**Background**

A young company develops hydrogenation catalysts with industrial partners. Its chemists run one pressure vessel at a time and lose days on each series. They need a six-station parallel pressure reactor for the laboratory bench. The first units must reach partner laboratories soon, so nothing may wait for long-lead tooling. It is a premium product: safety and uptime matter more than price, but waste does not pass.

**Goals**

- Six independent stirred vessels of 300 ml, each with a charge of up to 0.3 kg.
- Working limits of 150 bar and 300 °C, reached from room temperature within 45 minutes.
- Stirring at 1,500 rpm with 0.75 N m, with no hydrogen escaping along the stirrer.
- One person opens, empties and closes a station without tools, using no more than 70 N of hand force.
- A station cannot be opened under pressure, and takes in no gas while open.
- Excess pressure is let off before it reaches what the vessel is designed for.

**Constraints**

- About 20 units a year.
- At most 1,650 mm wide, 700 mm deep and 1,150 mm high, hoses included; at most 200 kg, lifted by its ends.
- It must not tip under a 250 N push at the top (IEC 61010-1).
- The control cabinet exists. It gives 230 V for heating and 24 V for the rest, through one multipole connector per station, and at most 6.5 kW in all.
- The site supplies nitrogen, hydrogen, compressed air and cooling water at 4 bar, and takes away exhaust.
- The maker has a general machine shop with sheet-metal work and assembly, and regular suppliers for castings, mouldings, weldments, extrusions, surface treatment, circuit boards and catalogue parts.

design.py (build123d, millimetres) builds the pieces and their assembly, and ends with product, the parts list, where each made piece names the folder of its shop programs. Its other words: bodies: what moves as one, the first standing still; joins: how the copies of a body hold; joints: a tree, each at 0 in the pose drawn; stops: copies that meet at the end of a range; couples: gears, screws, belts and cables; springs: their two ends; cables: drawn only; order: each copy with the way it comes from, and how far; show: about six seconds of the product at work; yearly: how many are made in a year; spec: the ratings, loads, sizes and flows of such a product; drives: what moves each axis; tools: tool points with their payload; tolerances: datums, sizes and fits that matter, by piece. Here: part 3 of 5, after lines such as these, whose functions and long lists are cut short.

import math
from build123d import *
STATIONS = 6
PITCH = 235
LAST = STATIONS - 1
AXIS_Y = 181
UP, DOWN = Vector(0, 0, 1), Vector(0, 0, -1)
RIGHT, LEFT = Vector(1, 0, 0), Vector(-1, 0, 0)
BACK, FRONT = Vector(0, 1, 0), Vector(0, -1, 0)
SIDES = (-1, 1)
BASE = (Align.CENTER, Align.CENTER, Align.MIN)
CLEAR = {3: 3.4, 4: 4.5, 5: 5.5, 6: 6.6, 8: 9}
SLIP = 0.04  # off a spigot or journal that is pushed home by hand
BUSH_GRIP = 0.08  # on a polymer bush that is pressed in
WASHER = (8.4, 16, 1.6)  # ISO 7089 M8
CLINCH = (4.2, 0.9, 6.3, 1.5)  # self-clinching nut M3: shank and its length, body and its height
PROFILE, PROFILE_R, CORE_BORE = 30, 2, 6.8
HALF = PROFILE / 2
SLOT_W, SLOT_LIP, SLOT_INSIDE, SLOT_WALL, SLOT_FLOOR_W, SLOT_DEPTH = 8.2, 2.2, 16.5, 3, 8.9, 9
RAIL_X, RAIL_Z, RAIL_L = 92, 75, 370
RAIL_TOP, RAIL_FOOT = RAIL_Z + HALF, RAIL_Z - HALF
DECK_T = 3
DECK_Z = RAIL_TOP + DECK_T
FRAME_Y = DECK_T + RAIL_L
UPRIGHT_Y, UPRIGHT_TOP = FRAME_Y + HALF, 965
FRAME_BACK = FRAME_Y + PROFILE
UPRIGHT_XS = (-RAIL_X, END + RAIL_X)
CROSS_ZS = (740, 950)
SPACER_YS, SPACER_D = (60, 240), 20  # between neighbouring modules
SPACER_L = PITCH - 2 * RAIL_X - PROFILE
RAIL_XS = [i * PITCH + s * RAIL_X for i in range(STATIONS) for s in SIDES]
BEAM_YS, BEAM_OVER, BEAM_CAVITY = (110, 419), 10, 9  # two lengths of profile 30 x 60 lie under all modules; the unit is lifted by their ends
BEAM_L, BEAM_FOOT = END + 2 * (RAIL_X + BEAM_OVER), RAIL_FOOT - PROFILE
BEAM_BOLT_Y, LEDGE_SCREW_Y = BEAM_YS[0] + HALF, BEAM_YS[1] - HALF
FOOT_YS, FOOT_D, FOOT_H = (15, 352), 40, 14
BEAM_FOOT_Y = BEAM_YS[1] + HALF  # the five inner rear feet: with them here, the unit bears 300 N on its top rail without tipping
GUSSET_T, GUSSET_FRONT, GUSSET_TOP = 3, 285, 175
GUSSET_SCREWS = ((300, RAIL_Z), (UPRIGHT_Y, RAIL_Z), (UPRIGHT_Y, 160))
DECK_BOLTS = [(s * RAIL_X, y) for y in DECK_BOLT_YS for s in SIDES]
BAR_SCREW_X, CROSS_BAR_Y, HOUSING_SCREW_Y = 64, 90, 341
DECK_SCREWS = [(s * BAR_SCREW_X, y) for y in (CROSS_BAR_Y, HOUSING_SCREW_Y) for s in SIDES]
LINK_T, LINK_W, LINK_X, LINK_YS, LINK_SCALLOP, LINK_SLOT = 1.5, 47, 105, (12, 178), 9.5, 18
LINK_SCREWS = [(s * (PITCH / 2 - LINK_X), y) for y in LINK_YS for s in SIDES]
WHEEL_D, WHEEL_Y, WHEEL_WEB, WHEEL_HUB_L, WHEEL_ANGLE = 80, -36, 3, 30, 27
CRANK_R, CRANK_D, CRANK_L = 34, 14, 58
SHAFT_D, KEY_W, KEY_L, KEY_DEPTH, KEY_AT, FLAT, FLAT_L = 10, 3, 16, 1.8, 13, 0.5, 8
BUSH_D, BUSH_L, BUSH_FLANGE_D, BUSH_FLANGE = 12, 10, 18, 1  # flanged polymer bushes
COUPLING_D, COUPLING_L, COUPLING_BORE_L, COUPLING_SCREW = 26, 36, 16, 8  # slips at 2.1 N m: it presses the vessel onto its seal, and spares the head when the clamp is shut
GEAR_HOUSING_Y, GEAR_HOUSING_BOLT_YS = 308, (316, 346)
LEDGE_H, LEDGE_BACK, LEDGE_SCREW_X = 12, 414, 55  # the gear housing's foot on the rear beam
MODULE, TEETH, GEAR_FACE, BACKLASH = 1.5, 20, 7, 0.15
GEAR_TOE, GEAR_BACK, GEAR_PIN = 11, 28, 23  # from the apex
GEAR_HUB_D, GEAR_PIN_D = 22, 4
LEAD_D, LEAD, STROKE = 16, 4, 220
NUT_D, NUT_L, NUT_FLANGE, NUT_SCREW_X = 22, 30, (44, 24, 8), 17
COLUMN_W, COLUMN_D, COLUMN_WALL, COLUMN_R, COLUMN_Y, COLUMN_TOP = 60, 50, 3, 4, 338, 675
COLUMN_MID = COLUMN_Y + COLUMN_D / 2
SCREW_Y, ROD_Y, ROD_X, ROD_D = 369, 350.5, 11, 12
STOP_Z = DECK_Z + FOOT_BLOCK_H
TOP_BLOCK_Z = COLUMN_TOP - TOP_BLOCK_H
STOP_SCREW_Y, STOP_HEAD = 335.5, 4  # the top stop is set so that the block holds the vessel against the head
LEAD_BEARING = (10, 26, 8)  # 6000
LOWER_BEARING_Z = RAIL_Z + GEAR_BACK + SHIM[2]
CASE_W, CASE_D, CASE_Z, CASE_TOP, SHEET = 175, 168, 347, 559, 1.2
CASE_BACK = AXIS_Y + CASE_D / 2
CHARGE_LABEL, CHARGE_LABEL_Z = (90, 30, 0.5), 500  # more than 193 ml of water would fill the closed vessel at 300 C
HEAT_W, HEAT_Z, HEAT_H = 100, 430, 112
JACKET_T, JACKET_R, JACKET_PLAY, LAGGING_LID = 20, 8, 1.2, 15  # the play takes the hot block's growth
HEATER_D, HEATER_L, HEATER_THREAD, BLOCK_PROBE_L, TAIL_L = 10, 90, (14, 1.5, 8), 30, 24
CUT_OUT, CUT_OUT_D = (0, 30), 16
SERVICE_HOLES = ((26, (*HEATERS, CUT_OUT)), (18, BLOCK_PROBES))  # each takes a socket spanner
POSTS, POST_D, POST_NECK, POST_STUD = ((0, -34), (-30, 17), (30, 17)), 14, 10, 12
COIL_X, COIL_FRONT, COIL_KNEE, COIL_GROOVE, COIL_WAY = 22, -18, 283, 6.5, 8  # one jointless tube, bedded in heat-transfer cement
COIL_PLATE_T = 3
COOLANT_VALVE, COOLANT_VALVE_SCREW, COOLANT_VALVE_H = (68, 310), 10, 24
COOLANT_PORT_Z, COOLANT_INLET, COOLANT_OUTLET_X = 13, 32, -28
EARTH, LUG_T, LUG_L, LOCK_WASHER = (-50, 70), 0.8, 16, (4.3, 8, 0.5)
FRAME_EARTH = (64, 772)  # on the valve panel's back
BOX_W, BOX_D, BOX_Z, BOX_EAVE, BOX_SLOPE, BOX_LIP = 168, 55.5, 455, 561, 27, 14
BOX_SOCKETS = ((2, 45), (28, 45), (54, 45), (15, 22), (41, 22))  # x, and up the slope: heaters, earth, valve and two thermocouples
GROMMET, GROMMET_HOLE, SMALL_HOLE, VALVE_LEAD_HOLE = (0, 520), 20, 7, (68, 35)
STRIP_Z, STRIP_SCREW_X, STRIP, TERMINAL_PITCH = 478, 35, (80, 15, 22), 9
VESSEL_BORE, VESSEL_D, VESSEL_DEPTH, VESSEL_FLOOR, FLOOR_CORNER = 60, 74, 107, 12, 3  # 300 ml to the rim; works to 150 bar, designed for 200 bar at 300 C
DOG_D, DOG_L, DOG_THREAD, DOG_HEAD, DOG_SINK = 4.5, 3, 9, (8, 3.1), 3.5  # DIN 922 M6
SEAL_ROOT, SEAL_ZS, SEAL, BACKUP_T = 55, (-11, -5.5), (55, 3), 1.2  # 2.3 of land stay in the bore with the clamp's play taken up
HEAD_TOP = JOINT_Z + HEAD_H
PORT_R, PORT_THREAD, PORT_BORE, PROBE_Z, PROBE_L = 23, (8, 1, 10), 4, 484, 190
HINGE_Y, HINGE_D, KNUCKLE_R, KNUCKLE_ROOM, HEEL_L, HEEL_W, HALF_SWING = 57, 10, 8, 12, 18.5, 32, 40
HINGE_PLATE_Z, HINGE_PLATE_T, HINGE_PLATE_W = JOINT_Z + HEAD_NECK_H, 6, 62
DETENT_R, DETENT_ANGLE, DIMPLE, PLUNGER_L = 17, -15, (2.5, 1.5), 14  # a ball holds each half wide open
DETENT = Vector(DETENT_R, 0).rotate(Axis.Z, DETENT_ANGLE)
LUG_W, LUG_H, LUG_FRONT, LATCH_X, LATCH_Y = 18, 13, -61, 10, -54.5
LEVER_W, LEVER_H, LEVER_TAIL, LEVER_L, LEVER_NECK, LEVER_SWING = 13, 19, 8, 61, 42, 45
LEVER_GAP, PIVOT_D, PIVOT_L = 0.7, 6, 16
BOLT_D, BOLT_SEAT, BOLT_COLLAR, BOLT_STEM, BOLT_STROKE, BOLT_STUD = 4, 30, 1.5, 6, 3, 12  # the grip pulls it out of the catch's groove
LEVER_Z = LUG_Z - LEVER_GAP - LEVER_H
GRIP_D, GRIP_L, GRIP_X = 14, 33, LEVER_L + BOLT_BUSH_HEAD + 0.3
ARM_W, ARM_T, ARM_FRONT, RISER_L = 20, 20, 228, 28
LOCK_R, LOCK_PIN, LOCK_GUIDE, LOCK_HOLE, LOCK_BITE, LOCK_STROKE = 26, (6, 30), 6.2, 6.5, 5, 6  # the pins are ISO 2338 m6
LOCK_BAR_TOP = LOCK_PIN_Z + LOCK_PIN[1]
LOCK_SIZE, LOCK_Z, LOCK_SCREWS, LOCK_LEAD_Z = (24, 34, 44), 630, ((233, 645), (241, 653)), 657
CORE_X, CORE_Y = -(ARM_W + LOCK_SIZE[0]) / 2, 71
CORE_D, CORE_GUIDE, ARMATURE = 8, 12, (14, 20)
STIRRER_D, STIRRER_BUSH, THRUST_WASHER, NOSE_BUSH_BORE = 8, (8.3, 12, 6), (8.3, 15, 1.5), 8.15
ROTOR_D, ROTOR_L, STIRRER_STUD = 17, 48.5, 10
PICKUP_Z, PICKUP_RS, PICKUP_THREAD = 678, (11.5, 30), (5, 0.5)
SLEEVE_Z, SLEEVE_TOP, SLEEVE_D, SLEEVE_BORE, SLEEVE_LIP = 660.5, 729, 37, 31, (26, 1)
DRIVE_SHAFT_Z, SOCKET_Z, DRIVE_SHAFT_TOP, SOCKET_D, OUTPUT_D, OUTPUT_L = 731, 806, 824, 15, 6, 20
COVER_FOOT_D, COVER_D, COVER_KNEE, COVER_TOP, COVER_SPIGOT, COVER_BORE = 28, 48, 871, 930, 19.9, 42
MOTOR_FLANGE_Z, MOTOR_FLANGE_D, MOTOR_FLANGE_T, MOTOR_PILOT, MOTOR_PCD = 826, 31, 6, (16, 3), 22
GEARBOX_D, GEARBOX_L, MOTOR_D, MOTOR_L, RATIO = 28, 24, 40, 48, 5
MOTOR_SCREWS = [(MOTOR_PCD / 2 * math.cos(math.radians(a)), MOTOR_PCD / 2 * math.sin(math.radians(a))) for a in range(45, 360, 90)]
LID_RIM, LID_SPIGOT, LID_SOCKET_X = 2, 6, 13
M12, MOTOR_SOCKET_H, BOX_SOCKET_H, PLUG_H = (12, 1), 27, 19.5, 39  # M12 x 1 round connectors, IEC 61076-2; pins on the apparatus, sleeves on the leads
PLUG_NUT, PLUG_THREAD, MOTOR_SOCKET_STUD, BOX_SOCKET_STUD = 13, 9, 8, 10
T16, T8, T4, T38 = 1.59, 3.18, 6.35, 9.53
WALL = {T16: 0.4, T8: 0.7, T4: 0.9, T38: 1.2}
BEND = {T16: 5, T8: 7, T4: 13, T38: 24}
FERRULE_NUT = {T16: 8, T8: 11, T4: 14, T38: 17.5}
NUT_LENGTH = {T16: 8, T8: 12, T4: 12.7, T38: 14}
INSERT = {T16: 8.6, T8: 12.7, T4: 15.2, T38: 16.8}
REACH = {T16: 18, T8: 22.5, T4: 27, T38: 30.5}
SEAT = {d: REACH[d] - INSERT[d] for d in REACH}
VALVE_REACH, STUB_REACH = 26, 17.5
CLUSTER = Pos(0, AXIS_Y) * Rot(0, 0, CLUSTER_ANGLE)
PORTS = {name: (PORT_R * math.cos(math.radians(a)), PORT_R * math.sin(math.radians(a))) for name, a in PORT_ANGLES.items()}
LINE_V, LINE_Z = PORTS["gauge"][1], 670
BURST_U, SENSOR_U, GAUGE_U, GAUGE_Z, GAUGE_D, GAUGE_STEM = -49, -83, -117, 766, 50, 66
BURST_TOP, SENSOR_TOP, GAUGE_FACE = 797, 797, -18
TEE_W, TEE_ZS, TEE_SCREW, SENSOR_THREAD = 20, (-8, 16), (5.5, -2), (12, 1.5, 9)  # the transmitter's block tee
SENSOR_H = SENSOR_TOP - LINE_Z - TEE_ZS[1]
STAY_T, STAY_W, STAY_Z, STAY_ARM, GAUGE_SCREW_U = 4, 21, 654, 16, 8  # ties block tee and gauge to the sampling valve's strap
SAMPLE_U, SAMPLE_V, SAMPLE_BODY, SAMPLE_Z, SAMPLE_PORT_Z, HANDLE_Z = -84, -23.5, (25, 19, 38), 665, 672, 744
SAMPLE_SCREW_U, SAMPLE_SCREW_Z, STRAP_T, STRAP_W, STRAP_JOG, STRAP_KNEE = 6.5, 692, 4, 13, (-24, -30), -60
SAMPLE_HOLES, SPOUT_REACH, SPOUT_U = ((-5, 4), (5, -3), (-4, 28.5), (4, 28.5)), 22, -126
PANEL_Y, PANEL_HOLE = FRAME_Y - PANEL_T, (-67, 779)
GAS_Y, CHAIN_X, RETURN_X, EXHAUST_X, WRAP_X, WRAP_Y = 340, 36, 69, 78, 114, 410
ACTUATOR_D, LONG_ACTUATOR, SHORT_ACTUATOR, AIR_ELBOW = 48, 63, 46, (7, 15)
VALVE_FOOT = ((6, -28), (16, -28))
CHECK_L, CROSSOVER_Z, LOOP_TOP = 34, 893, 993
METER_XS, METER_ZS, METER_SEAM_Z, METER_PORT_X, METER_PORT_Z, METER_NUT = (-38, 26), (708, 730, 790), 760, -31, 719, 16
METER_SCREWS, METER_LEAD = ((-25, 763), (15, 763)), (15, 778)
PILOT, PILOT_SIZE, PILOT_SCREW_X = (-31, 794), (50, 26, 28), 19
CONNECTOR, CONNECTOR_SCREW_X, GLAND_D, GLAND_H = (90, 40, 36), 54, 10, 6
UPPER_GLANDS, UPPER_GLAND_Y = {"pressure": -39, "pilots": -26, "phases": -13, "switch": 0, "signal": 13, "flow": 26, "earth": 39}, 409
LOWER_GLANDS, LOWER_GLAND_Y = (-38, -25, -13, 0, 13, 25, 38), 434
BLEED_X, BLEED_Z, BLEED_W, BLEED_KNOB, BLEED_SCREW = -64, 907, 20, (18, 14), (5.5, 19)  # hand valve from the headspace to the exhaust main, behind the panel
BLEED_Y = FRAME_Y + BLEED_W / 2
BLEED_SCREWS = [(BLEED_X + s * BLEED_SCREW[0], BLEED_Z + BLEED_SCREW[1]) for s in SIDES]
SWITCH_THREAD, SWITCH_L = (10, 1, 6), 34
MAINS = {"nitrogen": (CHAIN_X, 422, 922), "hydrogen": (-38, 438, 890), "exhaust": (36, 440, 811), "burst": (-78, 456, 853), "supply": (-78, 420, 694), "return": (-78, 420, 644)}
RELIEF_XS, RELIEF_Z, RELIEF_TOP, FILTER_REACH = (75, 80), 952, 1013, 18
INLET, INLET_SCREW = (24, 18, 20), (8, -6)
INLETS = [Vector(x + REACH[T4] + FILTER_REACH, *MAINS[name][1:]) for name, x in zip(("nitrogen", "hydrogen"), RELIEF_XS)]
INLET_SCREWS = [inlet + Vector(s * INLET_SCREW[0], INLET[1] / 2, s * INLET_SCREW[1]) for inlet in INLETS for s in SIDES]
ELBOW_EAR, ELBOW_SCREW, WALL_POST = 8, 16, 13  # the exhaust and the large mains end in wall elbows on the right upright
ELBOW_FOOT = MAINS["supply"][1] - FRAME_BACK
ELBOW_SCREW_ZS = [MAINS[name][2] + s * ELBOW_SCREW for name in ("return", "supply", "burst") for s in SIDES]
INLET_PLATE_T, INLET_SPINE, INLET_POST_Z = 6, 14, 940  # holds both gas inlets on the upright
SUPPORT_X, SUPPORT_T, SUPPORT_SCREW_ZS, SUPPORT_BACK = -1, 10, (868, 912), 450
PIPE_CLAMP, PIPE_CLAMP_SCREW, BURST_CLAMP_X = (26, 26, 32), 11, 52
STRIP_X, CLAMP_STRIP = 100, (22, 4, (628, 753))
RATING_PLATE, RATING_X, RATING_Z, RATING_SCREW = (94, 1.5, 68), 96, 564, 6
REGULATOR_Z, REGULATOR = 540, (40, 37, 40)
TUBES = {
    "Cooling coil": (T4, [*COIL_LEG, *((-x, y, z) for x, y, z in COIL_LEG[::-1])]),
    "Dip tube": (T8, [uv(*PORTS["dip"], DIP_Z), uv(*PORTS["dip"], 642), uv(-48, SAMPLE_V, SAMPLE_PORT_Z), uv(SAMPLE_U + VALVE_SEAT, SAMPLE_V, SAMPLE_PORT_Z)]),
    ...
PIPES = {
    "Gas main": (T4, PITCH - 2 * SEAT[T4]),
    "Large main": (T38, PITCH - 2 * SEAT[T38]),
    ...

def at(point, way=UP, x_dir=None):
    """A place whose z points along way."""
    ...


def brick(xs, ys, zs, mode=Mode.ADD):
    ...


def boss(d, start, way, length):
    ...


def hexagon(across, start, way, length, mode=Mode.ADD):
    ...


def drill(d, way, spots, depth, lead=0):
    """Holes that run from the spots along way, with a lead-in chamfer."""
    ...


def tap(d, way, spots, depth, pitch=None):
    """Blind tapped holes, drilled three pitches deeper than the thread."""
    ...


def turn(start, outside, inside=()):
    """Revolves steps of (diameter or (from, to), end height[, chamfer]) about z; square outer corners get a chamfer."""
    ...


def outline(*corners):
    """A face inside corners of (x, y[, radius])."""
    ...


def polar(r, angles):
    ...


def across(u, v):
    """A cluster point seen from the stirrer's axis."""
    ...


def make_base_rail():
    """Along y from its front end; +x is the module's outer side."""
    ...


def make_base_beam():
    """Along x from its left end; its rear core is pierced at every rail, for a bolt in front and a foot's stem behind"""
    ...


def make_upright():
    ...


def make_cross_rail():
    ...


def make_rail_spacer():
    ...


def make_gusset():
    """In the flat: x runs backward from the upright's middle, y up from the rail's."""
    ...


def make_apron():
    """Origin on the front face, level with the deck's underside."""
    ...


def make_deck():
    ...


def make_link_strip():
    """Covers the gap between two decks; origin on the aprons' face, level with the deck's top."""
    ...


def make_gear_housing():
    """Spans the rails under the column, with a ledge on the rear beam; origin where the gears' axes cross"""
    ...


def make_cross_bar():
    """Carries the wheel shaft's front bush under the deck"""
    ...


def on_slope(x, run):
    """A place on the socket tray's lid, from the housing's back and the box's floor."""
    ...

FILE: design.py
def make_main_support():
    """Holds the three gas mains off the panel's back; in the flat, x backward and y up from the exhaust main"""
    place = lambda name: (MAINS[name][1] - FRAME_Y, MAINS[name][2] - MAINS["exhaust"][2])
    low, high = (z - MAINS["exhaust"][2] for z in SUPPORT_SCREW_ZS)
    back, top, leg = SUPPORT_BACK - FRAME_Y, place("nitrogen")[1] + 10, place("exhaust")[0] - 10
    with BuildPart() as support:
        extrude(outline((0, low - 10), (leg, low - 10, 6), (leg, -10, 4), (back, -10, 4), (back, top, 12), (0, top)), SUPPORT_T)
        drill(6.5, UP, [(*place(name), 0) for name in ("nitrogen", "hydrogen", "exhaust")], SUPPORT_T)
        tap(4, RIGHT, [(0, y, SUPPORT_T / 2) for y in (low, high)], 12)
    return support.part


def make_inlet_plate():
    """A finger lies behind each gas inlet; in the flat, y up from the screw that it shares with the rupture collector's elbow"""
    w, low, reach, half = INLET_SPINE / 2, ELBOW_SCREW_ZS[-1], INLET[0] / 2 + 1, INLET[2] / 2 + 1
    flat = lambda point: (point.X - RAIL_X, point.Z - low)
    fingers = [corner for x, y in map(flat, INLETS[::-1]) for corner in ((w, y - half, 3), (x + reach, y - half, 2), (x + reach, y + half, 2), (w, y + half, 3))]
    with BuildPart() as plate:
        extrude(outline((-w, -w, 3), (w, -w, 3), *fingers, (w, INLET_POST_Z - low + w, 3), (-w, INLET_POST_Z - low + w, 3)), INLET_PLATE_T)
        drill(CLEAR[6], UP, [(0, 0, 0), (0, INLET_POST_Z - low, 0)], INLET_PLATE_T)
        drill(CLEAR[4], UP, [(*flat(screw), 0) for screw in INLET_SCREWS], INLET_PLATE_T)
    return plate.part


def make_clamp_strip():
    """Hangs from the lower cross rail; in the flat, y up from its screw."""
    width, t, (low, high) = CLAMP_STRIP
    with BuildPart() as strip:
        with BuildSketch():
            with Locations((0, low - CROSS_ZS[0])):
                RectangleRounded(width, high - low, 2, align=(Align.CENTER, Align.MIN))
        extrude(amount=t)
        drill(CLEAR[6], UP, [(0, 0, 0)], t)
        drill(4, UP, [(0, MAINS[name][2] + s * PIPE_CLAMP_SCREW - CROSS_ZS[0], 0) for name in ("supply", "return") for s in SIDES], t)
        drill(3, UP, [(s * RATING_SCREW, MAINS["return"][2] - CROSS_ZS[0], 0) for s in SIDES], t)
    return strip.part


def make_rating_plate():
    width, t, height = RATING_PLATE
    tab, mid, screws = CLAMP_STRIP[0] / 2, STRIP_X - RATING_X, MAINS["return"][2] - RATING_Z
    with BuildPart() as plate:
        extrude(outline((-width / 2, 0, 2), (width / 2, 0, 2), (width / 2, height, 2), (mid + tab, height, 2), (mid + tab, screws + 6, 2), (mid - tab, screws + 6, 2), (mid - tab, height, 2), (-width / 2, height, 2)), t)
        drill(CLEAR[3], UP, [(mid + s * RATING_SCREW, screws, 0) for s in SIDES], t)
        drill(5, UP, [(mid, screws - PIPE_CLAMP_SCREW, 0)], t)
    return plate.part


def make_tube(name):
    """A bent tube; origin at its first end."""
    d, corners = TUBES[name]
    corners = [Vector(c) - Vector(corners[0]) for c in corners]
    with BuildPart() as tube:
        with BuildLine() as path:
            FilletPolyline(*corners, radius=BEND[d])
        with BuildSketch(Plane(corners[0], z_dir=corners[1])):
            Circle(d / 2)
            Circle(d / 2 - WALL[d], mode=Mode.SUBTRACT)
        sweep(path=path.wire())
    return tube.part


def make_pipe(name):
    """A straight tube along z."""
    d, length = PIPES[name]
    with BuildPart() as pipe:
        with BuildSketch():
            Circle(d / 2)
            Circle(d / 2 - WALL[d], mode=Mode.SUBTRACT)
        extrude(amount=length)
    return pipe.part


# ---------------------------------------------------------------- bought: fasteners, bearings and drives

def make_cap_screw(d, length):  # ISO 4762
    with BuildPart() as screw:
        turn(-length, [(d, 0), ({3: 5.5, 4: 7, 5: 8.5, 6: 10, 8: 13}[d], d, 0.3)])
        hexagon({3: 2.5, 4: 3, 5: 4, 6: 5, 8: 6}[d], (0, 0, d), DOWN, 0.55 * d, Mode.SUBTRACT)
    return screw.part


def make_button_screw(d, length):  # ISO 7380
    head, high = {3: 5.7, 4: 7.6, 5: 9.5, 6: 10.5, 8: 14}[d], 0.55 * d
    with BuildPart() as screw:
        turn(-length, [(d, 0), (head, 0.15 * high, 0), ((head, 0.9 * head), 0.4 * high), ((0.9 * head, 0.4 * head), high)])
        hexagon({3: 2, 4: 2.5, 5: 3, 6: 4, 8: 5}[d], (0, 0, high), DOWN, 0.3 * d, Mode.SUBTRACT)
    return screw.part


def make_flanged_screw(d, length):  # ISO 7380-2
    flange, rim = {3: (6.9, 0.7), 8: (17.8, 1.5)}[d]
    with BuildPart() as screw:
        add(make_button_screw(d, length))
        boss(flange, (0, 0, 0), UP, rim)
    return screw.part


def make_countersunk_screw(d, length):  # ISO 10642
    with BuildPart() as screw:
        turn(-length, [(d, -0.62 * d, 0.3), ((d, 2.24 * d), 0)])
        hexagon(2 * d / 3, (0, 0, 0), DOWN, 0.4 * d, Mode.SUBTRACT)
    return screw.part


def make_set_screw(d, length):  # ISO 4026
    with BuildPart() as screw:
        turn(-length, [(d, 0, 0.3)])
        hexagon(d / 2, (0, 0, 0), DOWN, 0.4 * length, Mode.SUBTRACT)
    return screw.part


def make_stop_screw():  # ISO 4017 M6 x 16
    with BuildPart() as screw:
        turn(-16, [(6, 0)])
        hexagon(10, (0, 0, 0), UP, STOP_HEAD)
    return screw.part


def make_nut(d, high=None):  # ISO 4035, or ISO 4032 at its own height
    with BuildPart() as nut:
        hexagon({6: 10, 8: 13, 12: 18}[d], (0, 0, 0), UP, high or d / 2)
        drill(d, UP, [(0, 0, 0)], d)
    return nut.part


def make_clinch_nut():
    shank, shank_l, body, high = CLINCH
    with BuildPart() as nut:
        turn(-shank_l, [(shank, 0, 0), (body, high, 0)], [(3, high, 0)])
    return nut.part


def make_dowel(d, length):  # ISO 2338
    with BuildPart() as pin:
        turn(0, [(d, length, d / 10)])
    return pin.part


def make_bayonet_screw():
    """Slotted head, dog point; origin under the head."""
    head, high = DOG_HEAD
    with BuildPart() as screw:
        turn(-DOG_THREAD - DOG_L, [(DOG_D, -DOG_THREAD, 0.2), (6, 0), (head, high)])
        brick((-head, head), (-0.6, 0.6), (high / 2, high), Mode.SUBTRACT)
    return screw.part


def make_ball_plunger():
    """Origin on the ball, which stands pressed in."""
    with BuildPart() as plunger:
        turn(0, [((1, 2.4), 0.4), (6, PLUNGER_L + 0.4)])
        hexagon(3, (0, 0, PLUNGER_L + 0.4), DOWN, 2, Mode.SUBTRACT)
    return plunger.part


def make_ring(bore, d, length):
    """Bearing rings, bushes, shims, gaskets, rods, spring pins and magnets."""
    with BuildPart() as ring:
        turn(0, [(d, length, 0.3 if length > 4 else 0)], [(bore, length, 0)])
    return ring.part


def make_slot_nut(d):
    """For slot 8; origin on the profile's face, the slot along y."""
    flank = [(3.9, -0.5), (3.9, -SLOT_LIP), (7.8, -SLOT_LIP), (7.8, -5), (4.8, -8)]
    with BuildPart() as nut:
        extrude(Plane.XZ * outline(*flank, *((-x, z) for x, z in flank[::-1])), 8, both=True)
        drill(d, DOWN, [(0, 0, 0)], 8)
    return nut.part


def make_foot_pad():
    with BuildPart() as pad:
        turn(0, [(FOOT_D, 4, 1), ((FOOT_D, 20), 10), ((20, 14), FOOT_H)], [(0, 6), (8, FOOT_H, 0)])
    return pad.part


def make_end_cap():
    with BuildPart() as cap:
        with BuildSketch():
            RectangleRounded(PROFILE, PROFILE, PROFILE_R)
        extrude(amount=2)
        boss(CORE_BORE + 0.08, (0, 0, 0), DOWN, 8)
    return cap.part

def make_handwheel():
    """Disc handwheel, bore 10 H7 with a DIN 6885 keyway; z toward the operator, the handle on +x."""
    r = WHEEL_D / 2
    with BuildPart() as wheel:
        revolve(Plane.XZ * outline((0, 0), (10, 0, 1.5), (13, -8, 2), (r - 12, -8, 2), (r - 11, 3, 2), (r, 3, 4), (r, -13, 4), (14, -15, 2), (12, -WHEEL_HUB_L), (0, -WHEEL_HUB_L)), Axis.Z)
        with BuildPart():
            with Locations((CRANK_R, 0, 0)):
                Cone(CRANK_D / 2 - 2, CRANK_D / 2 + 0.5, CRANK_L + 3, align=BASE)
            fillet(edges().sort_by(Axis.Z)[-1], 4)
        drill(SHAFT_D + 0.02, DOWN, [(0, 0, -WHEEL_WEB)], WHEEL_HUB_L)
        drill(CLEAR[4], DOWN, [(0, 0, 0)], WHEEL_WEB)
        brick((0, SHAFT_D / 2 + 1.4), (-KEY_W / 2, KEY_W / 2), (-WHEEL_HUB_L, -WHEEL_WEB), Mode.SUBTRACT)
    return wheel.part


def make_key():  # DIN 6885 A
    with BuildPart() as key:
        with BuildSketch(Plane.YZ):
            SlotOverall(KEY_L, KEY_W, rotation=90)
        extrude(amount=KEY_W)
    return key.part


def make_flanged_bush():
    with BuildPart() as bush:
        turn(BUSH_FLANGE - BUSH_L, [(BUSH_D + BUSH_GRIP, 0, 0.3), (BUSH_FLANGE_D, BUSH_FLANGE, 0)], [(SHAFT_D + 0.06, BUSH_FLANGE, 0)])
    return bush.part


def make_slip_coupling():
    """Two hubs with friction discs between them, as one piece; the set screws stand on +x"""
    bore = SHAFT_D + 0.02
    with BuildPart() as coupling:
        turn(0, [(COUPLING_D, COUPLING_L)])
        for z, way in ((0, UP), (COUPLING_L, DOWN)):
            drill(bore, way, [(0, 0, z)], COUPLING_BORE_L + 1, 0.3)
            drill(5, RIGHT, [UP * z + way * COUPLING_SCREW], COUPLING_D / 2)
    return coupling.part


def make_mitre_gear():
    """Straight bevel teeth; origin at the apex, the hub toward +z, a tooth and the cross hole on +x."""
    r, cone = MODULE * TEETH / 2, MODULE * TEETH / math.sqrt(2)
    base, toe, outward = cone * math.cos(math.radians(20)), 1 - GEAR_FACE / cone, Vector(1, 0, -1).normalized()
    involute = lambda radius: math.tan(a := math.acos(min(base / radius, 1))) - a
    half = lambda radius: (math.pi * MODULE - BACKLASH) / (4 * cone) + involute(cone) - involute(radius)
    radii = [cone + MODULE * k for k in (-1.5, -0.8, -0.3, 0.2, 0.6, 1)]
    heel = [Vector(r, s * q * math.sin(half(q)), r) + outward * (q * math.cos(half(q)) - cone) for s in SIDES for q in radii[::s]]
    root = Vector(r, 0, r) - outward * 1.25 * MODULE
    with BuildPart() as gear:
        revolve(Plane.XZ * outline((SHAFT_D / 2 + 0.01, root.Z * toe), (root.X * toe, root.Z * toe), (root.X, root.Z), (GEAR_HUB_D / 2, 2 * r - GEAR_HUB_D / 2), (GEAR_HUB_D / 2, GEAR_BACK), (SHAFT_D / 2 + 0.01, GEAR_BACK)), Axis.Z)
        with PolarLocations(0, TEETH):
            add(Solid.make_loft([Wire.make_polygon([p * k for p in heel]) for k in (toe + 0.02, 0.99)], ruled=True))
        drill(GEAR_PIN_D, LEFT, [(GEAR_HUB_D / 2, 0, GEAR_PIN)], GEAR_HUB_D)
    return gear.part


def make_lead_screw():
    """Rolled left-hand Tr16x4 with machined ends; origin at the mitre gears' apex, the cross hole along y."""
    shoulder, top = STOP_Z - RAIL_Z, TOP_BLOCK_Z - RAIL_Z
    with BuildPart() as screw:
        turn(GEAR_TOE, [(SHAFT_D, shoulder), (13, shoulder + 2), (LEAD_D, top - 3), (SHAFT_D, top + BUSH_L - 1)])
        drill(GEAR_PIN_D, BACK, [(0, -SHAFT_D / 2, GEAR_PIN)], SHAFT_D)
    return screw.part


def make_lead_nut():
    width, depth, high = NUT_FLANGE
    with BuildPart() as nut:
        with BuildSketch():
            RectangleRounded(width, depth, 8)
        extrude(amount=high)
        boss(NUT_D, (0, 0, 0), DOWN, NUT_L)
        drill(LEAD_D + 0.1, DOWN, [(0, 0, high)], high + NUT_L)
        drill(CLEAR[4], DOWN, [(s * NUT_SCREW_X, 0, high) for s in SIDES], high)
    return nut.part


def make_gearbox_housing():
    with BuildPart() as housing:
        turn(-2, [(MOTOR_PILOT[0] - SLIP, 0, 0.3), (GEARBOX_D, GEARBOX_L, 0.3)], [(OUTPUT_D + 0.06, 6.5, 0), (GEARBOX_D - 5, GEARBOX_L, 0)])
        drill(3, UP, [(x, y, 0) for x, y in MOTOR_SCREWS], 5.5)
    return housing.part


def make_gearbox_output():
    with BuildPart() as carrier:
        turn(-OUTPUT_L, [(OUTPUT_D - 0.01, 6.6), (GEARBOX_D - 7, 21)], [(0, 13.8), (6.4, 21, 0)])
        brick((-OUTPUT_D, OUTPUT_D), (-OUTPUT_D, FLAT - OUTPUT_D / 2), (-OUTPUT_L, -8), Mode.SUBTRACT)
    return carrier.part


def make_motor_stator():
    with BuildPart() as stator:
        turn(0, [(MOTOR_D, MOTOR_L)], [(4.06, 4, 0), (18.6, MOTOR_L - 5, 0), (4.06, MOTOR_L - 1, 0), (0, MOTOR_L)])
    return stator.part


def make_motor_rotor():
    """With the gearbox's sun pinion on its shaft."""
    with BuildPart() as rotor:
        turn(-10, [(6, -2), (4, 4.1), (18, MOTOR_L - 5.1), (4, MOTOR_L - 1.5)])
    return rotor.part


def make_inner_rotor():
    with BuildPart() as rotor:
        turn(0, [(ROTOR_D, ROTOR_L), (STIRRER_D, ROTOR_L + 7.5)], [(6, STIRRER_STUD + 2, 0), (0, ROTOR_L + 7.5)])
    return rotor.part


def make_o_ring():
    with BuildPart() as ring:
        Torus(sum(SEAL) / 2, SEAL[1] / 2)
    return ring.part


def make_backup_ring():
    with BuildPart() as ring:
        turn(0, [(VESSEL_BORE, BACKUP_T, 0)], [(SEAL_ROOT, BACKUP_T, 0)])
        with Locations(Pos(VESSEL_BORE / 2, 0, BACKUP_T / 2) * Rot(60, 0, 0)):
            Box(VESSEL_BORE / 4, 0.2, 5 * BACKUP_T, mode=Mode.SUBTRACT)
    return ring.part


def make_pivot_screw():  # ISO 7379; origin at the shoulder's end
    with BuildPart() as screw:
        turn(-PIVOT_L - 4.5, [(10, -PIVOT_L), (PIVOT_D - 0.02, 0, 0), (5, 9.5)])
        hexagon(3, (0, 0, -PIVOT_L - 4.5), UP, 2.5, Mode.SUBTRACT)
    return screw.part


def make_grip():
    with BuildPart() as grip:
        turn(0, [(GRIP_D, GRIP_L, 1.2)], [(6, BOLT_STUD + 2, 0), (0, GRIP_L)])
    return grip.part


def make_hex_spacer(d, length, across_flats=None, stud=6):
    """Male and female; origin above the stud, which points to -z."""
    with BuildPart() as spacer:
        hexagon(across_flats or 1.75 * d, (0, 0, 0), UP, length)
        boss(d, (0, 0, 0), DOWN, stud)
        drill(d, DOWN, [(0, 0, length)], 2 * d)
    return spacer.part


# ---------------------------------------------------------------- bought: heating and electrics

def jacket_plan():
    RectangleRounded(HEAT_W + 2 * JACKET_T, HEAT_W + 2 * JACKET_T, JACKET_R)


def make_jacket():
    """Stands on the base board, notched over the coil's legs."""
    with BuildPart() as jacket:
        with BuildSketch():
            jacket_plan()
            Rectangle(HEAT_W + JACKET_PLAY, HEAT_W + JACKET_PLAY, mode=Mode.SUBTRACT)
        extrude(amount=COIL_PLATE_T + HEAT_H)
        for s in SIDES:
            brick([s * COIL_X + t * COIL_WAY / 2 for t in SIDES], (0, HEAT_W), (0, COIL_PLATE_T + COIL_WAY), Mode.SUBTRACT)
    return jacket.part


def make_jacket_base():
    with BuildPart() as base:
        with BuildSketch():
            jacket_plan()
        extrude(amount=JACKET_T)
        for d, spots in ((POST_NECK + 0.5, POSTS), *SERVICE_HOLES):
            drill(d, UP, [(x, y, 0) for x, y in spots], JACKET_T)
    return base.part


def make_jacket_lid():
    with BuildPart() as lid:
        with BuildSketch():
            jacket_plan()
            Circle(VESSEL_D / 2 + 1, mode=Mode.SUBTRACT)
        extrude(amount=LAGGING_LID)
    return lid.part


def make_cartridge(d, length, thread_d, thread_l, across_flats):
    """A heater or thermocouple with a screw fitting; origin under the hexagon, the tip toward +z."""
    with BuildPart() as cartridge:
        turn(-TAIL_L, [(0.8 * d + 1, 0, 0), (thread_d, thread_l), (d, length)])
        hexagon(across_flats, (0, 0, 0), DOWN, 6)
    return cartridge.part


def make_cut_out():
    """Bimetal disc in a ceramic body; origin under the stud."""
    with BuildPart() as cut_out:
        turn(-TAIL_L, [(CUT_OUT_D, 0), (6, 6)])
        hexagon(CUT_OUT_D + 1, (0, 0, 0), DOWN, 6)
    return cut_out.part


def make_coolant_valve():
    with BuildPart() as valve:
        boss(36, (0, 0, 0), UP, COOLANT_VALVE_H)
        brick((COOLANT_OUTLET_X - 7, 0), (-7, 7), (4, 22))
        arms((BACK, T4, COOLANT_INLET), centre=UP * COOLANT_PORT_Z)
        arms((UP, T4), centre=Vector(COOLANT_OUTLET_X, 0, COOLANT_PORT_Z))
        drill(5, UP, [(0, s * COOLANT_VALVE_SCREW, 0) for s in SIDES], 8)
    return valve.part


def make_coolant_check():
    """Angle body: in from above, out backward."""
    with BuildPart() as valve:
        Box(24, 30, 22, align=BASE)
        arms((BACK, T38, COOLANT_INLET), (UP, T4), centre=UP * COOLANT_PORT_Z)
        drill(5, UP, [(0, s * COOLANT_VALVE_SCREW, 0) for s in SIDES], 8)
    return valve.part


def make_coolant_coil():
    with BuildPart() as coil:
        Cylinder(18, 20, align=BASE)
        fillet(coil.edges().sort_by(Axis.Z)[-1], 11)
    return coil.part


def make_lock_solenoid():
    """Origin on its underside, on the plunger's axis; coil, spring and contact lie inside"""
    (width, depth, high), centre = LOCK_SIZE, AXIS_Y + CORE_Y
    with BuildPart() as solenoid:
        brick((-width / 2, width / 2), (ARM_FRONT - centre, ARM_FRONT - centre + depth), (0, high))
        drill(CORE_D + 0.06, UP, [(0, 0, 0)], CORE_GUIDE)
        drill(ARMATURE[0] + 0.4, UP, [(0, 0, CORE_GUIDE)], ARMATURE[1] + LOCK_STROKE)
        drill(CLEAR[4], RIGHT, [(-width / 2, y - centre, z - LOCK_Z) for y, z in LOCK_SCREWS], width)
    return solenoid.part


def make_lock_plunger():
    """Origin on its tapped end"""
    shoulder = LOCK_Z + CORE_GUIDE - LOCK_BAR_TOP
    with BuildPart() as plunger:
        turn(0, [(CORE_D, shoulder), (ARMATURE[0], shoulder + ARMATURE[1])], [(4, 8, 0), (0, shoulder + ARMATURE[1])])
    return plunger.part


def make_terminal_strip():
    width, depth, high = STRIP
    with BuildPart() as strip:
        Box(width, depth, high, align=(Align.CENTER, Align.MIN, Align.CENTER))
        drill(CLEAR[3], BACK, [(s * STRIP_SCREW_X, 0, 0) for s in SIDES], depth)
        drill(5, FRONT, [(TERMINAL_PITCH * k, depth, 0) for k in range(-3, 4)], 3)
    return strip.part


def make_grommet(hole, bore, t):
    with BuildPart() as grommet:
        turn(-1.5, [(hole + 3, 0), (hole, t), (hole + 3, t + 1.5)], [(bore, t + 1.5)])
    return grommet.part


def make_charge_label():
    """Gives the limit for watery charges; origin in the middle of its glued face."""
    width, height, t = CHARGE_LABEL
    with BuildPart() as label:
        with BuildSketch():
            RectangleRounded(width, height, 2)
        extrude(amount=t)
    return label.part


def make_earth_lug():
    """Ring terminal; the barrel lies along +x."""
    with BuildPart() as lug:
        boss(8, (0, 0, 0), UP, LUG_T)
        brick((0, LUG_L - 6), (-1.5, 1.5), (0, LUG_T))
        brick((LUG_L - 7, LUG_L), (-1.8, 1.8), (0, 3))
        drill(LOCK_WASHER[0], UP, [(0, 0, 0)], LUG_T)
    return lug.part


def pin_shell(high):
    """Outer and inner steps of the threaded shell round an M12 connector's pins."""
    mouth = high - PLUG_NUT + PLUG_THREAD
    return [(12.5, high - PLUG_NUT), (M12[0], mouth)], [(0, mouth - 8), (8.2, mouth, 0)]


def make_socket(high, stud):
    """M12 panel connector; origin on the panel."""
    outside, inside = pin_shell(high)
    with BuildPart() as socket:
        turn(-stud, [(M12[0], 0), *outside], inside)
        hexagon(14, (0, 0, 0), UP, 3)
    return socket.part


def make_plug():
    """Its coupling nut reaches down over the shell."""
    floor = PLUG_THREAD - PLUG_NUT
    with BuildPart() as plug:
        turn(-PLUG_NUT, [(14.5, 19), ((14.5, 10.5), 23), ((10.5, 9.5), PLUG_H)], [(M12[0], floor, 0), (0, PLUG_H)])
        boss(8, (0, 0, floor), DOWN, 7)
    return plug.part


def make_connector():
    """Multipole housing; origin on the rail, the insert facing +y."""
    width, depth, high = CONNECTOR
    with BuildPart() as housing:
        Box(width, depth, high, align=(Align.CENTER, Align.MIN, Align.CENTER))
        fillet(housing.edges().filter_by(Axis.Y), 4)
        brick((-CONNECTOR_SCREW_X - 8, CONNECTOR_SCREW_X + 8), (0, 4), (-10, 10))
        brick((5 - width / 2, width / 2 - 5), (depth - 10, depth), (5 - high / 2, high / 2 - 5), Mode.SUBTRACT)
        drill(CLEAR[6], BACK, [(s * CONNECTOR_SCREW_X, 0, 0) for s in SIDES], 4)
        for xs, y, way in ((UPPER_GLANDS.values(), UPPER_GLAND_Y, UP), (LOWER_GLANDS, LOWER_GLAND_Y, DOWN)):
            for x in xs:
                boss(GLAND_D, Vector(x, y - FRAME_BACK, 0) + way * high / 2, way, GLAND_H)
                drill(5, way, [Vector(x, y - FRAME_BACK, 0) + way * high / 2], GLAND_H)
    return housing.part


def make_pilot_block():
    width, depth, high = PILOT_SIZE
    with BuildPart() as block:
        Box(width, depth, high, align=(Align.CENTER, Align.MIN, Align.CENTER))
        drill(CLEAR[4], BACK, [(s * PILOT_SCREW_X, 0, 0) for s in SIDES], depth)
    return block.part


def make_regulator():
    width, depth, high = REGULATOR
    with BuildPart() as regulator:
        Box(width, depth, high, align=(Align.CENTER, Align.MIN, Align.CENTER))
        boss(30, (0, depth / 2, 0), DOWN, 74)
        boss(10, (6, depth / 2, 0), UP, high / 2 + 12)
        drill(CLEAR[6], BACK, [(0, 0, 0)], depth)
    return regulator.part


def make_regulator_knob():
    with BuildPart() as knob:
        turn(0, [(26, 4), (36, 20), ((36, 26), 30)], [(10, 12, 0), (0, 30)])
    return knob.part


# ---------------------------------------------------------------- bought: fittings, valves and instruments

def arms(*ports, centre=Vector()):
    """Twin-ferrule ends (way, tube[, reach]) and tube stubs (way, tube, reach, "stub"), bored through to the centre."""
    ports = [(way, d, more[0] if more else REACH[d], "stub" in more) for way, d, *more in ports]
    for way, d, reach, stub in ports:
        nut = FERRULE_NUT[d]
        if stub:
            boss(0.75 * nut, centre, way, reach - 4)
            boss(d, centre, way, reach + INSERT[d])
        else:
            boss(0.75 * nut, centre, way, reach)
            hexagon(nut, centre + way * (reach - NUT_LENGTH[d]), way, NUT_LENGTH[d] - 1)
    for k, (way, d, reach, stub) in enumerate(ports):
        drill(d - 2 * WALL[d] - 0.02 * k, way, [centre - way * 0.5], reach + INSERT[d] + 1)
        if not stub:
            drill(d, -way, [centre + way * reach], INSERT[d])


def make_fitting(*ports):
    size = 0.85 * max(FERRULE_NUT[port[1]] for port in ports)
    with BuildPart() as fitting:
        Box(size, size, size)
        arms(*ports)
    return fitting.part


def make_port_fitting(d, through=False):
    """Male connector for an M8 x 1 port; without a tube, a blanking plug."""
    with BuildPart() as fitting:
        hexagon(FERRULE_NUT[T8] + 1, (0, 0, 0), UP, 6)
        boss(PORT_THREAD[0], (0, 0, 0), DOWN, PORT_THREAD[2] - 2)
        if d:
            arms((UP, d))
            drill(d if through else min(d - 2 * WALL[d], PORT_BORE), UP, [(0, 0, -PORT_THREAD[2])], REACH[d] + PORT_THREAD[2])
        else:
            boss(9, (0, 0, 6), UP, 6)
    return fitting.part


def make_check_valve():
    """Origin in its middle; the stub points to -z."""
    with BuildPart() as valve:
        hexagon(FERRULE_NUT[T8] + 1, (0, 0, -11), UP, 14)
        arms((UP, T8, CHECK_L / 2), (DOWN, T8, CHECK_L / 2, "stub"))
    return valve.part


def make_exhaust_throttle():
    """A check valve with a preset needle; its slotted stem faces -y."""
    with BuildPart() as valve:
        add(make_check_valve())
        hexagon(9, (0, -4, 0), FRONT, 10)
        boss(7, (0, -14, 0), FRONT, 12)
        brick((-4, 4), (-26, -24.5), (-0.5, 0.5), Mode.SUBTRACT)
    return valve.part


def make_exhaust_elbow():
    """A tee whose capped lower end drains the condensate."""
    with BuildPart() as elbow:
        add(make_fitting((UP, T8), (RIGHT, T16)))
        boss(0.75 * FERRULE_NUT[T8], (0, 0, -2), DOWN, REACH[T8] - 2)
        hexagon(FERRULE_NUT[T8], (0, 0, 1 - REACH[T8]), UP, NUT_LENGTH[T8] - 1)
    return elbow.part


def make_gas_valve(reach):
    """Air-operated bellows valve; origin between its ports, the actuator toward -y."""
    foot = PANEL_Y - GAS_Y
    with BuildPart() as valve:
        boss(23, (0, -11, 0), BACK, foot + 11)
        brick((-12, 12), (foot - 8, foot), (VALVE_FOOT[1][1], 12))
        brick((-12, VALVE_FOOT[1][0] + 5), (foot - 8, foot), [VALVE_FOOT[1][1] + s * 5 for s in SIDES])
        boss(24, (0, -11, 0), FRONT, 7)
        boss(ACTUATOR_D, (0, -17, 0), FRONT, reach - 17)
        chamfer(valve.edges().filter_by(GeomType.CIRCLE).sort_by(Axis.Y)[0], 1.5)
        drill(ACTUATOR_D - 8, BACK, [(0, -reach, 0)], 0.5)
        drill(3, BACK, [(0, -reach, -12)], 3)
        boss(9, (0, 1 - reach, 0), FRONT, 13)
        boss(8, (0, -reach - AIR_ELBOW[0], 0), UP, AIR_ELBOW[1])
        arms((UP, T8, VALVE_REACH), (DOWN, T8, VALVE_REACH))
        drill(4, FRONT, [(x, foot, z) for x, z in VALVE_FOOT], 7.5)
    return valve.part


def make_flow_controller():
    """Origin under its outlet, level with its inlet."""
    xs, (low, mid, top) = [x - METER_PORT_X for x in METER_XS], (z - METER_PORT_Z for z in METER_ZS)
    foot = PANEL_Y - GAS_Y
    with BuildPart() as meter:
        brick(xs, (-8, foot), (low, mid))
        brick(xs, (7.5, foot), (mid, top))
        brick(xs, (7.5, 8.3), [METER_SEAM_Z - METER_PORT_Z + s / 2 for s in SIDES], Mode.SUBTRACT)
        drill(SMALL_HOLE + 5, FRONT, [(METER_LEAD[0] - METER_PORT_X, foot, METER_LEAD[1] - METER_PORT_Z)], 3)
        arms((LEFT, T8, METER_NUT - xs[0]), (UP, T8, METER_NUT + mid))
        drill(4, FRONT, [(x - METER_PORT_X, foot, z - METER_PORT_Z) for x, z in METER_SCREWS], 7.5)
    return meter.part


def make_inlet(filter_cap):
    """Line filter (with its cap) or check valve at a main's inlet."""
    with BuildPart() as inlet:
        Box(*INLET)
        drill(4, FRONT, [(s * INLET_SCREW[0], INLET[1] / 2, s * INLET_SCREW[1]) for s in SIDES], 7.5)
        if filter_cap:
            hexagon(20, (0, 0, 10), UP, 15)
            boss(15, (0, 0, 25), UP, 5)
        else:
            boss(15, (2, 0, 10), UP, 4)
            drill(2.5, BACK, [(8 * s, -9, -7 * s) for s in SIDES], 3)
        arms((LEFT, T4, FILTER_REACH, "stub"), (RIGHT, T4, 30))
    return inlet.part


def make_end_elbow(d, ears):
    """Wall elbow; its foot lies toward -z, with an ear on these sides."""
    neck = 0.4 * FERRULE_NUT[d]
    with BuildPart() as elbow:
        add(make_fitting((RIGHT, d), (UP, d)))
        brick((-neck, neck), (-neck, neck), (-ELBOW_FOOT, -neck))
        brick((-9, 9), (neck, *(s * (ELBOW_SCREW + 6) for s in ears)), (-ELBOW_FOOT, ELBOW_EAR - ELBOW_FOOT))
        drill(CLEAR[6], UP, [(0, s * ELBOW_SCREW, -ELBOW_FOOT) for s in ears], ELBOW_EAR)
    return elbow.part


def make_bleed_valve():
    """Origin between its ports; the stem points to -y, and the pressure switch's port, on the inlet's side of the seat, to +x"""
    half = BLEED_W / 2
    with BuildPart() as valve:
        brick((-half, half), (-half, half), (-half, BLEED_SCREW[1] + 6))
        arms((DOWN, T8), (BACK, T8))
        drill(5.06, BACK, [(0, -half, 0)], half - 3)
        drill(SWITCH_THREAD[0], LEFT, [(half, 0, 0)], SWITCH_THREAD[2] + 1)
        drill(1.5, LEFT, [(half, 0, 0)], half)
        drill(4, BACK, [(x - BLEED_X, -half, z - BLEED_Z) for x, z in BLEED_SCREWS], 7.5)
    return valve.part


def make_bleed_knob():
    """Along z from the valve's middle; it stands before the panel"""
    d, high = BLEED_KNOB
    start = BLEED_Y - PANEL_Y + 3
    with BuildPart() as knob:
        turn(3, [(5, start), (d, start + high, 1)])
        drill(3, UP, [(x, y, start) for x, y in polar(d / 2 + 0.5, range(0, 360, 45))], high)
    return knob.part


def make_pressure_switch():
    d, _, stud = SWITCH_THREAD
    with BuildPart() as switch:
        turn(-stud, [(d, 0), (16, SWITCH_L)])
        hexagon(17, (0, 0, 0), UP, 10)
    return switch.part


def make_relief_valve():
    """Origin on the inlet nut's face; the outlet, on +x, takes the site's vent line."""
    top, centre = RELIEF_TOP - RELIEF_Z, UP * REACH[T4]
    with BuildPart() as valve:
        turn(16, [(15, top - 4), (10, top)])
        for z in (15, top - 12):
            hexagon(FERRULE_NUT[T4], (0, 0, z), UP, 7)
        arms((DOWN, T4), (RIGHT, T4), centre=centre)
    return valve.part


def make_pipe_clamp():
    with BuildPart() as clamp:
        Box(*PIPE_CLAMP)
        chamfer(clamp.edges().filter_by(Axis.Y), 3)
        drill(T38, RIGHT, [(-PIPE_CLAMP[0] / 2, 0, 0)], PIPE_CLAMP[0])
        drill(CLEAR[4], BACK, [(0, -PIPE_CLAMP[1] / 2, s * PIPE_CLAMP_SCREW) for s in SIDES], PIPE_CLAMP[1])
    return clamp.part


def make_burst_holder():
    """Origin on the tee's mouth; the disc closes the passage halfway up."""
    top, seat, bore = BURST_TOP - LINE_Z - REACH[T4], INSERT[T4], T4 - 2 * WALL[T4]
    with BuildPart() as holder:
        turn(-seat, [(T4, 3, 0), (11, top, 0)])
        for across_flats, low, high in ((14, 5, 16), (17, 22, 48), (17, 56, 80), (14, top - 14, top - 1)):
            hexagon(across_flats, (0, 0, low), UP, high - low)
        drill(bore, UP, [(0, 0, -seat)], 51 + seat)
        drill(bore, DOWN, [(0, 0, top)], top - 52)
        drill(T4, DOWN, [(0, 0, top)], seat)
    return holder.part


def make_sensor_tee():
    """Block tee with a threaded branch; its back is tapped for the stay."""
    half, (d, _, depth) = TEE_W / 2, SENSOR_THREAD
    with BuildPart() as tee:
        brick((-half, half), (-half, half), TEE_ZS)
        arms((RIGHT, T4), (LEFT, T8))
        drill(d, DOWN, [(0, 0, TEE_ZS[1])], depth + 1)
        drill(3, UP, [(0, 0, 0)], TEE_ZS[1])
        drill(4, FRONT, [(s * TEE_SCREW[0], half, TEE_SCREW[1]) for s in SIDES], 7.2)
    return tee.part


def make_transmitter():
    """Origin on the block tee's top."""
    (outside, inside), (d, _, stud) = pin_shell(SENSOR_H), SENSOR_THREAD
    with BuildPart() as sensor:
        turn(-stud, [(d, 0), (11, 46, 0), (17, SENSOR_H - 20), *outside], [(3, 30, 0), *inside])
        for low, high in ((0, 7), (13, 26), (34, 46)):
            hexagon(15, (0, 0, low), UP, high - low)
        drill(3, UP, [(0, 0, 0)], 30)
    return sensor.part


def make_gauge_case():
    """Origin on the stem's axis, level with the pointer's; the dial faces -y."""
    with BuildPart() as case:
        boss(GAUGE_D - 3, (0, GAUGE_FACE, 0), BACK, TEE_W / 2 - GAUGE_FACE)
        boss(GAUGE_D, (0, GAUGE_FACE, 0), BACK, 6)
        chamfer(case.edges().filter_by(GeomType.CIRCLE).sort_by(Axis.Y)[0], 1)
        brick((-6, 6), (-6, 6), (-GAUGE_D / 2 - 6, 0))
        hexagon(16, (0, 0, -GAUGE_STEM + 16), UP, 14)
        arms((DOWN, T8, GAUGE_STEM))
        drill(GAUGE_D - 8, BACK, [(0, GAUGE_FACE, 0)], 5)
        drill(4, FRONT, [(s * GAUGE_SCREW_U, TEE_W / 2, 0) for s in SIDES], 7.2)
    return case.part


def make_gauge_dial():
    with BuildPart() as dial:
        Cylinder(GAUGE_D / 2 - 4, 1, align=BASE)
        with BuildSketch(Plane.XY.offset(1)):
            with PolarLocations(GAUGE_D / 2 - 8, 11, start_angle=-45, angular_range=270, endpoint=True):
                Rectangle(4, 0.7)
        extrude(amount=-0.3, mode=Mode.SUBTRACT)
        boss(2, (0, 0, 0), UP, 2.5)
    return dial.part


def make_gauge_pointer():
    with BuildPart() as pointer:
        extrude(outline((-7, -1.3), (17, -0.4), (17, 0.4), (-7, 1.3)), 1)
        Cylinder(2.5, 1.5, align=BASE)
        drill(2, UP, [(0, 0, 0)], 1.5)
    return pointer.part


def make_sampling_valve():
    """Needle valve; origin between its ports, which lie along x."""
    width, depth, high = SAMPLE_BODY
    top = SAMPLE_Z + high - SAMPLE_PORT_Z
    with BuildPart() as valve:
        brick((-width / 2, width / 2), (-depth / 2, depth / 2), (top - high, top))
        hexagon(14, (0, 0, top), UP, 12)
        boss(9, (0, 0, top), UP, 20)
        arms((LEFT, T16, SPOUT_REACH), (RIGHT, T8, VALVE_REACH))
        drill(2.5, BACK, [(x, -depth / 2, z) for x, z in SAMPLE_HOLES], 3)
        drill(5.06, UP, [(0, 0, 4)], top + 20)
        drill(CLEAR[4], BACK, [(s * SAMPLE_SCREW_U, -depth / 2, SAMPLE_SCREW_Z - SAMPLE_PORT_Z) for s in SIDES], depth)
    return valve.part


def make_sampling_handle():
    top = HANDLE_Z - SAMPLE_PORT_Z
    with BuildPart() as handle:
        boss(9, (-23, 0, top), RIGHT, 46)
        fillet(handle.edges().filter_by(GeomType.CIRCLE), 2)
        boss(5, (0, 0, 4), UP, top - 4)
        drill(3, BACK, [(0, -4.5, top)], 1.5)  # over the set screw
    return handle.part


def make_medium_probe():
    """Origin at its tip."""
    with BuildPart() as probe:
        turn(0, [(T8, PROBE_L - 12), (5, PROBE_L)])
    return probe.part


def make_pickup():
    with BuildPart() as pickup:
        turn(PICKUP_RS[0], [(PICKUP_THREAD[0], PICKUP_RS[1], 0.3)])
        hexagon(7, (0, 0, SLEEVE_D / 2), UP, 4)
    return pickup.part


# ---------------------------------------------------------------- assembly

WHEEL_WAY = Vector(math.sin(math.radians(WHEEL_ANGLE)), 0, -math.cos(math.radians(WHEEL_ANGLE)))
U_WAY, V_WAY = Vector(across(1, 0)), Vector(across(0, 1))
BOX = Pos(0, CASE_BACK, BOX_Z)
SLOPE_WAY = on_slope(0, 0).z_axis.direction
COOLANT_MAINS, GAS_MAINS = ("supply", "return"), ("nitrogen", "hydrogen", "exhaust")
LARGE_MAINS = ("burst", *COOLANT_MAINS)


def axis(z, x=0, y=0):
    """A point by the stirrer's axis."""
    return Vector(x, AXIS_Y + y, z)


def bolt_line(x):
    """A point on the latch bolt's axis, from the lever's pivot."""
    return axis(LEVER_Z + LEVER_H / 2, x - LATCH_X, LATCH_Y)


def row(piece, *places, stations=range(STATIONS)):
    """The piece at these places of every station."""
    return [Pos(i * PITCH) * place * piece for i in stations for place in places]


def gaps(piece, *places):
    """The same, for what lies between a station and the next."""
    return row(piece, *places, stations=range(LAST))


def feet(piece, place, on_frame=False):
    """At each module's left rail and the last right one, from the bench or the frame's underside; the inner rear ones are under the beam."""
    rail = lambda x, y: Pos(x, y, RAIL_FOOT if on_frame else 0)
    rear = lambda x: rail(x, FOOT_YS[1]) if x in UPRIGHT_XS else Pos(x, BEAM_FOOT_Y, BEAM_FOOT if on_frame else 0) * Rot(0, 0, 90)
    return [spot * place * piece for x in (*RAIL_XS[::2], RAIL_XS[-1]) for spot in (rail(x, FOOT_YS[0]), rear(x))]


def tubes(name):
    return row(make_tube(name), Pos(Vector(TUBES[name][1][0])))


def main(name, shift=0, x=None):
    """The place of a main's fitting; the supply branches backward, the return downward and the exhaust main forward."""
    branch_x, y, z = MAINS[name]
    return Pos((branch_x if x is None else x) + shift, y, z) * Rot({"supply": -90, "return": 180, "exhaust": 90}.get(name, 0), 0, 0)


def along(name, d):
    """The place of the tube that leaves a main's branch fitting toward the right."""
    return at(main(name, SEAT[d]).position, RIGHT)


if __name__ == "__main__":
    first, last, others = [0], [LAST], range(1, STATIONS)
    ends = list(zip(SIDES, UPRIGHT_XS))
    wheel = lambda y, way: at((0, y, RAIL_Z), way, WHEEL_WAY)
    port = lambda name, z=HEAD_TOP: CLUSTER * Pos(*PORTS[name], z)
    gas = lambda x, z: Pos(x, GAS_Y, z)
    hinge = lambda z, x=0, y=0: axis(z, x, HINGE_Y + y)
    hinge_top, detents = HINGE_PLATE_Z + HINGE_PLATE_T, [(s * DETENT.X, DETENT.Y) for s in SIDES]
    gusset_spots = lambda s, x, out: [Vector(x + s * (HALF + out), y, z) for y, z in GUSSET_SCREWS]
    gauge, sample = CLUSTER * Pos(GAUGE_U, LINE_V, GAUGE_Z), CLUSTER * Pos(SAMPLE_U, SAMPLE_V, SAMPLE_PORT_Z)
    latch = lambda z: Pos(axis(z, -LATCH_X, LATCH_Y))
    in_lever = lambda x: at(bolt_line(x), RIGHT, BACK)
    on_lid = lambda k, height=0: BOX * on_slope(*BOX_SOCKETS[k]) * Pos(0, 0, SHEET + height)
    on_motor = lambda s, height=0: Pos(axis(COVER_TOP + LID_RIM + height, s * LID_SOCKET_X))
    box_socket, motor_socket, plug = make_socket(BOX_SOCKET_H, BOX_SOCKET_STUD), make_socket(MOTOR_SOCKET_H, MOTOR_SOCKET_STUD), make_plug()
    clamp_spots = [Vector(STRIP_X if name in COOLANT_MAINS else BURST_CLAMP_X, *MAINS[name][1:]) for name in LARGE_MAINS]
    bearing_zs = (LOWER_BEARING_Z, STOP_Z - LEAD_BEARING[2])
    column_face = lambda t: COLUMN_MID + t * COLUMN_D / 2
    frame_earth = at((FRAME_EARTH[0], FRAME_Y, FRAME_EARTH[1]), BACK, LEFT)
    stub_tee = make_fitting((UP, T8, STUB_REACH, "stub"), (DOWN, T8), (LEFT, T8))
    bleed, upright_back = Pos(BLEED_X, BLEED_Y, BLEED_Z), lambda z, out=0: at((RAIL_X, FRAME_BACK + out, z), BACK, RIGHT)
    check = lambda fitting, way: at(Vector(fitting) + way * (REACH[T8] + CHECK_L / 2), way)

    assembly = Compound(children=[
        *row(make_base_rail(), *(Pos(s * RAIL_X, DECK_T, RAIL_Z) * Rot(0, 90 - 90 * s, 0) for s in SIDES)),  # Base rail

        *row(make_gear_housing(), Pos(0, SCREW_Y, RAIL_Z)),  # Gear housing
        *row(make_cap_screw(6, 30), *(at((s * (RAIL_X + HALF - SLOT_DEPTH), y, RAIL_Z), RIGHT * s) for s in SIDES for y in GEAR_HOUSING_BOLT_YS)),  # Rail screw
        *gaps(make_rail_spacer(), *(at((RAIL_X + HALF, y, RAIL_Z), RIGHT) for y in SPACER_YS)),  # Rail spacer
        *gaps(make_cap_screw(6, 30), *(at((PITCH / 2 + s * (SPACER_L / 2 + PROFILE - SLOT_DEPTH), y, RAIL_Z), RIGHT * s) for s in SIDES for y in SPACER_YS)),  # Spacer screw
        *row(make_base_beam(), *(Pos(RAIL_XS[0] - BEAM_OVER, y, BEAM_FOOT + HALF) for y in BEAM_YS), stations=first),  # Base beam
        *row(make_slot_nut(8), *(at((s * RAIL_X, BEAM_BOLT_Y, RAIL_FOOT), DOWN, RIGHT) for s in SIDES)),  # Beam slot nut
        *row(make_ring(*WASHER), *(at((s * RAIL_X, BEAM_BOLT_Y, BEAM_FOOT), DOWN) for s in SIDES)),  # Beam washer
        *row(make_cap_screw(8, 40), *(at((s * RAIL_X, BEAM_BOLT_Y, BEAM_FOOT - WASHER[2]), DOWN) for s in SIDES)),  # Beam bolt
        *row(make_slot_nut(8), *(at((s * LEDGE_SCREW_X, LEDGE_SCREW_Y, RAIL_FOOT), UP, BACK) for s in SIDES)),  # Ledge slot nut
        *row(make_cap_screw(8, 20), *(Pos(s * LEDGE_SCREW_X, LEDGE_SCREW_Y, RAIL_FOOT + LEDGE_H) for s in SIDES)),  # Ledge screw
        *feet(make_foot_pad(), Pos()),  # Foot pad
        *feet(make_ring(0, 8, RAIL_FOOT + 2), Pos(0, 0, 6)),  # Foot stem
        *feet(make_nut(8), Pos(0, 0, -4), on_frame=True),  # Foot lock nut
        *feet(make_slot_nut(8), at((0, 0, 0), DOWN, RIGHT), on_frame=True),  # Foot slot nut
        *row(make_slot_nut(8), *(Pos(x, y, RAIL_TOP) for x, y in DECK_BOLTS)),  # Deck slot nut
        *row(make_deck(), Pos(0, 0, RAIL_TOP)),  # Deck
        *row(make_apron(), Pos(0, 0, RAIL_TOP)),  # Apron
        *row(make_flanged_screw(8, 10), *(Pos(x, y, DECK_Z) for x, y in DECK_BOLTS)),  # Deck bolt
        *row(make_button_screw(4, 10), *(Pos(x, y, DECK_Z) for x, y in DECK_SCREWS)),  # Deck screw
        *row(make_cap_screw(8, 16), *(at((s * RAIL_X, 0, RAIL_Z), FRONT) for s in SIDES)),  # Apron screw
        *gaps(make_link_strip(), Pos(PITCH / 2, 0, DECK_Z)),  # Link strip
        *gaps(make_button_screw(3, 4), *(Pos(PITCH / 2 + x, y, DECK_Z + LINK_T) for x, y in LINK_SCREWS)),  # Link screw
        *[Pos(x, UPRIGHT_Y, RAIL_FOOT) * Rot(0, 0, 90 - 90 * s) * piece for piece in [make_upright()] for s, x in ends],  # Upright
        *[Pos(x, UPRIGHT_Y, UPRIGHT_TOP) * make_end_cap() for x in UPRIGHT_XS],  # End cap
        *[at((x, FRAME_BACK - SLOT_DEPTH, RAIL_Z), BACK) * make_cap_screw(8, 35) for x in UPRIGHT_XS],  # Upright screw
        *row(make_cross_rail(), *(Pos(HALF - RAIL_X, UPRIGHT_Y, z) for z in CROSS_ZS), stations=first),  # Cross rail
        *[at((x + s * (HALF - SLOT_DEPTH), UPRIGHT_Y, z), RIGHT * s) * make_cap_screw(8, 35) for s, x in ends for z in CROSS_ZS],  # Cross rail screw
        *[at((x + s * HALF + GUSSET_T * min(s, 0), UPRIGHT_Y, RAIL_Z), RIGHT, BACK) * make_gusset() for s, x in ends],  # Gusset
        *[at(p, RIGHT * s, UP if p.Y < FRAME_Y else BACK) * make_slot_nut(6) for s, x in ends for p in gusset_spots(s, x, 0)],  # Gusset slot nut
        *[at(p, RIGHT * s) * make_cap_screw(6, 10) for s, x in ends for p in gusset_spots(s, x, GUSSET_T)],  # Gusset screw

        *row(make_cross_bar(), Pos(0, CROSS_BAR_Y, RAIL_Z)),  # Cross bar
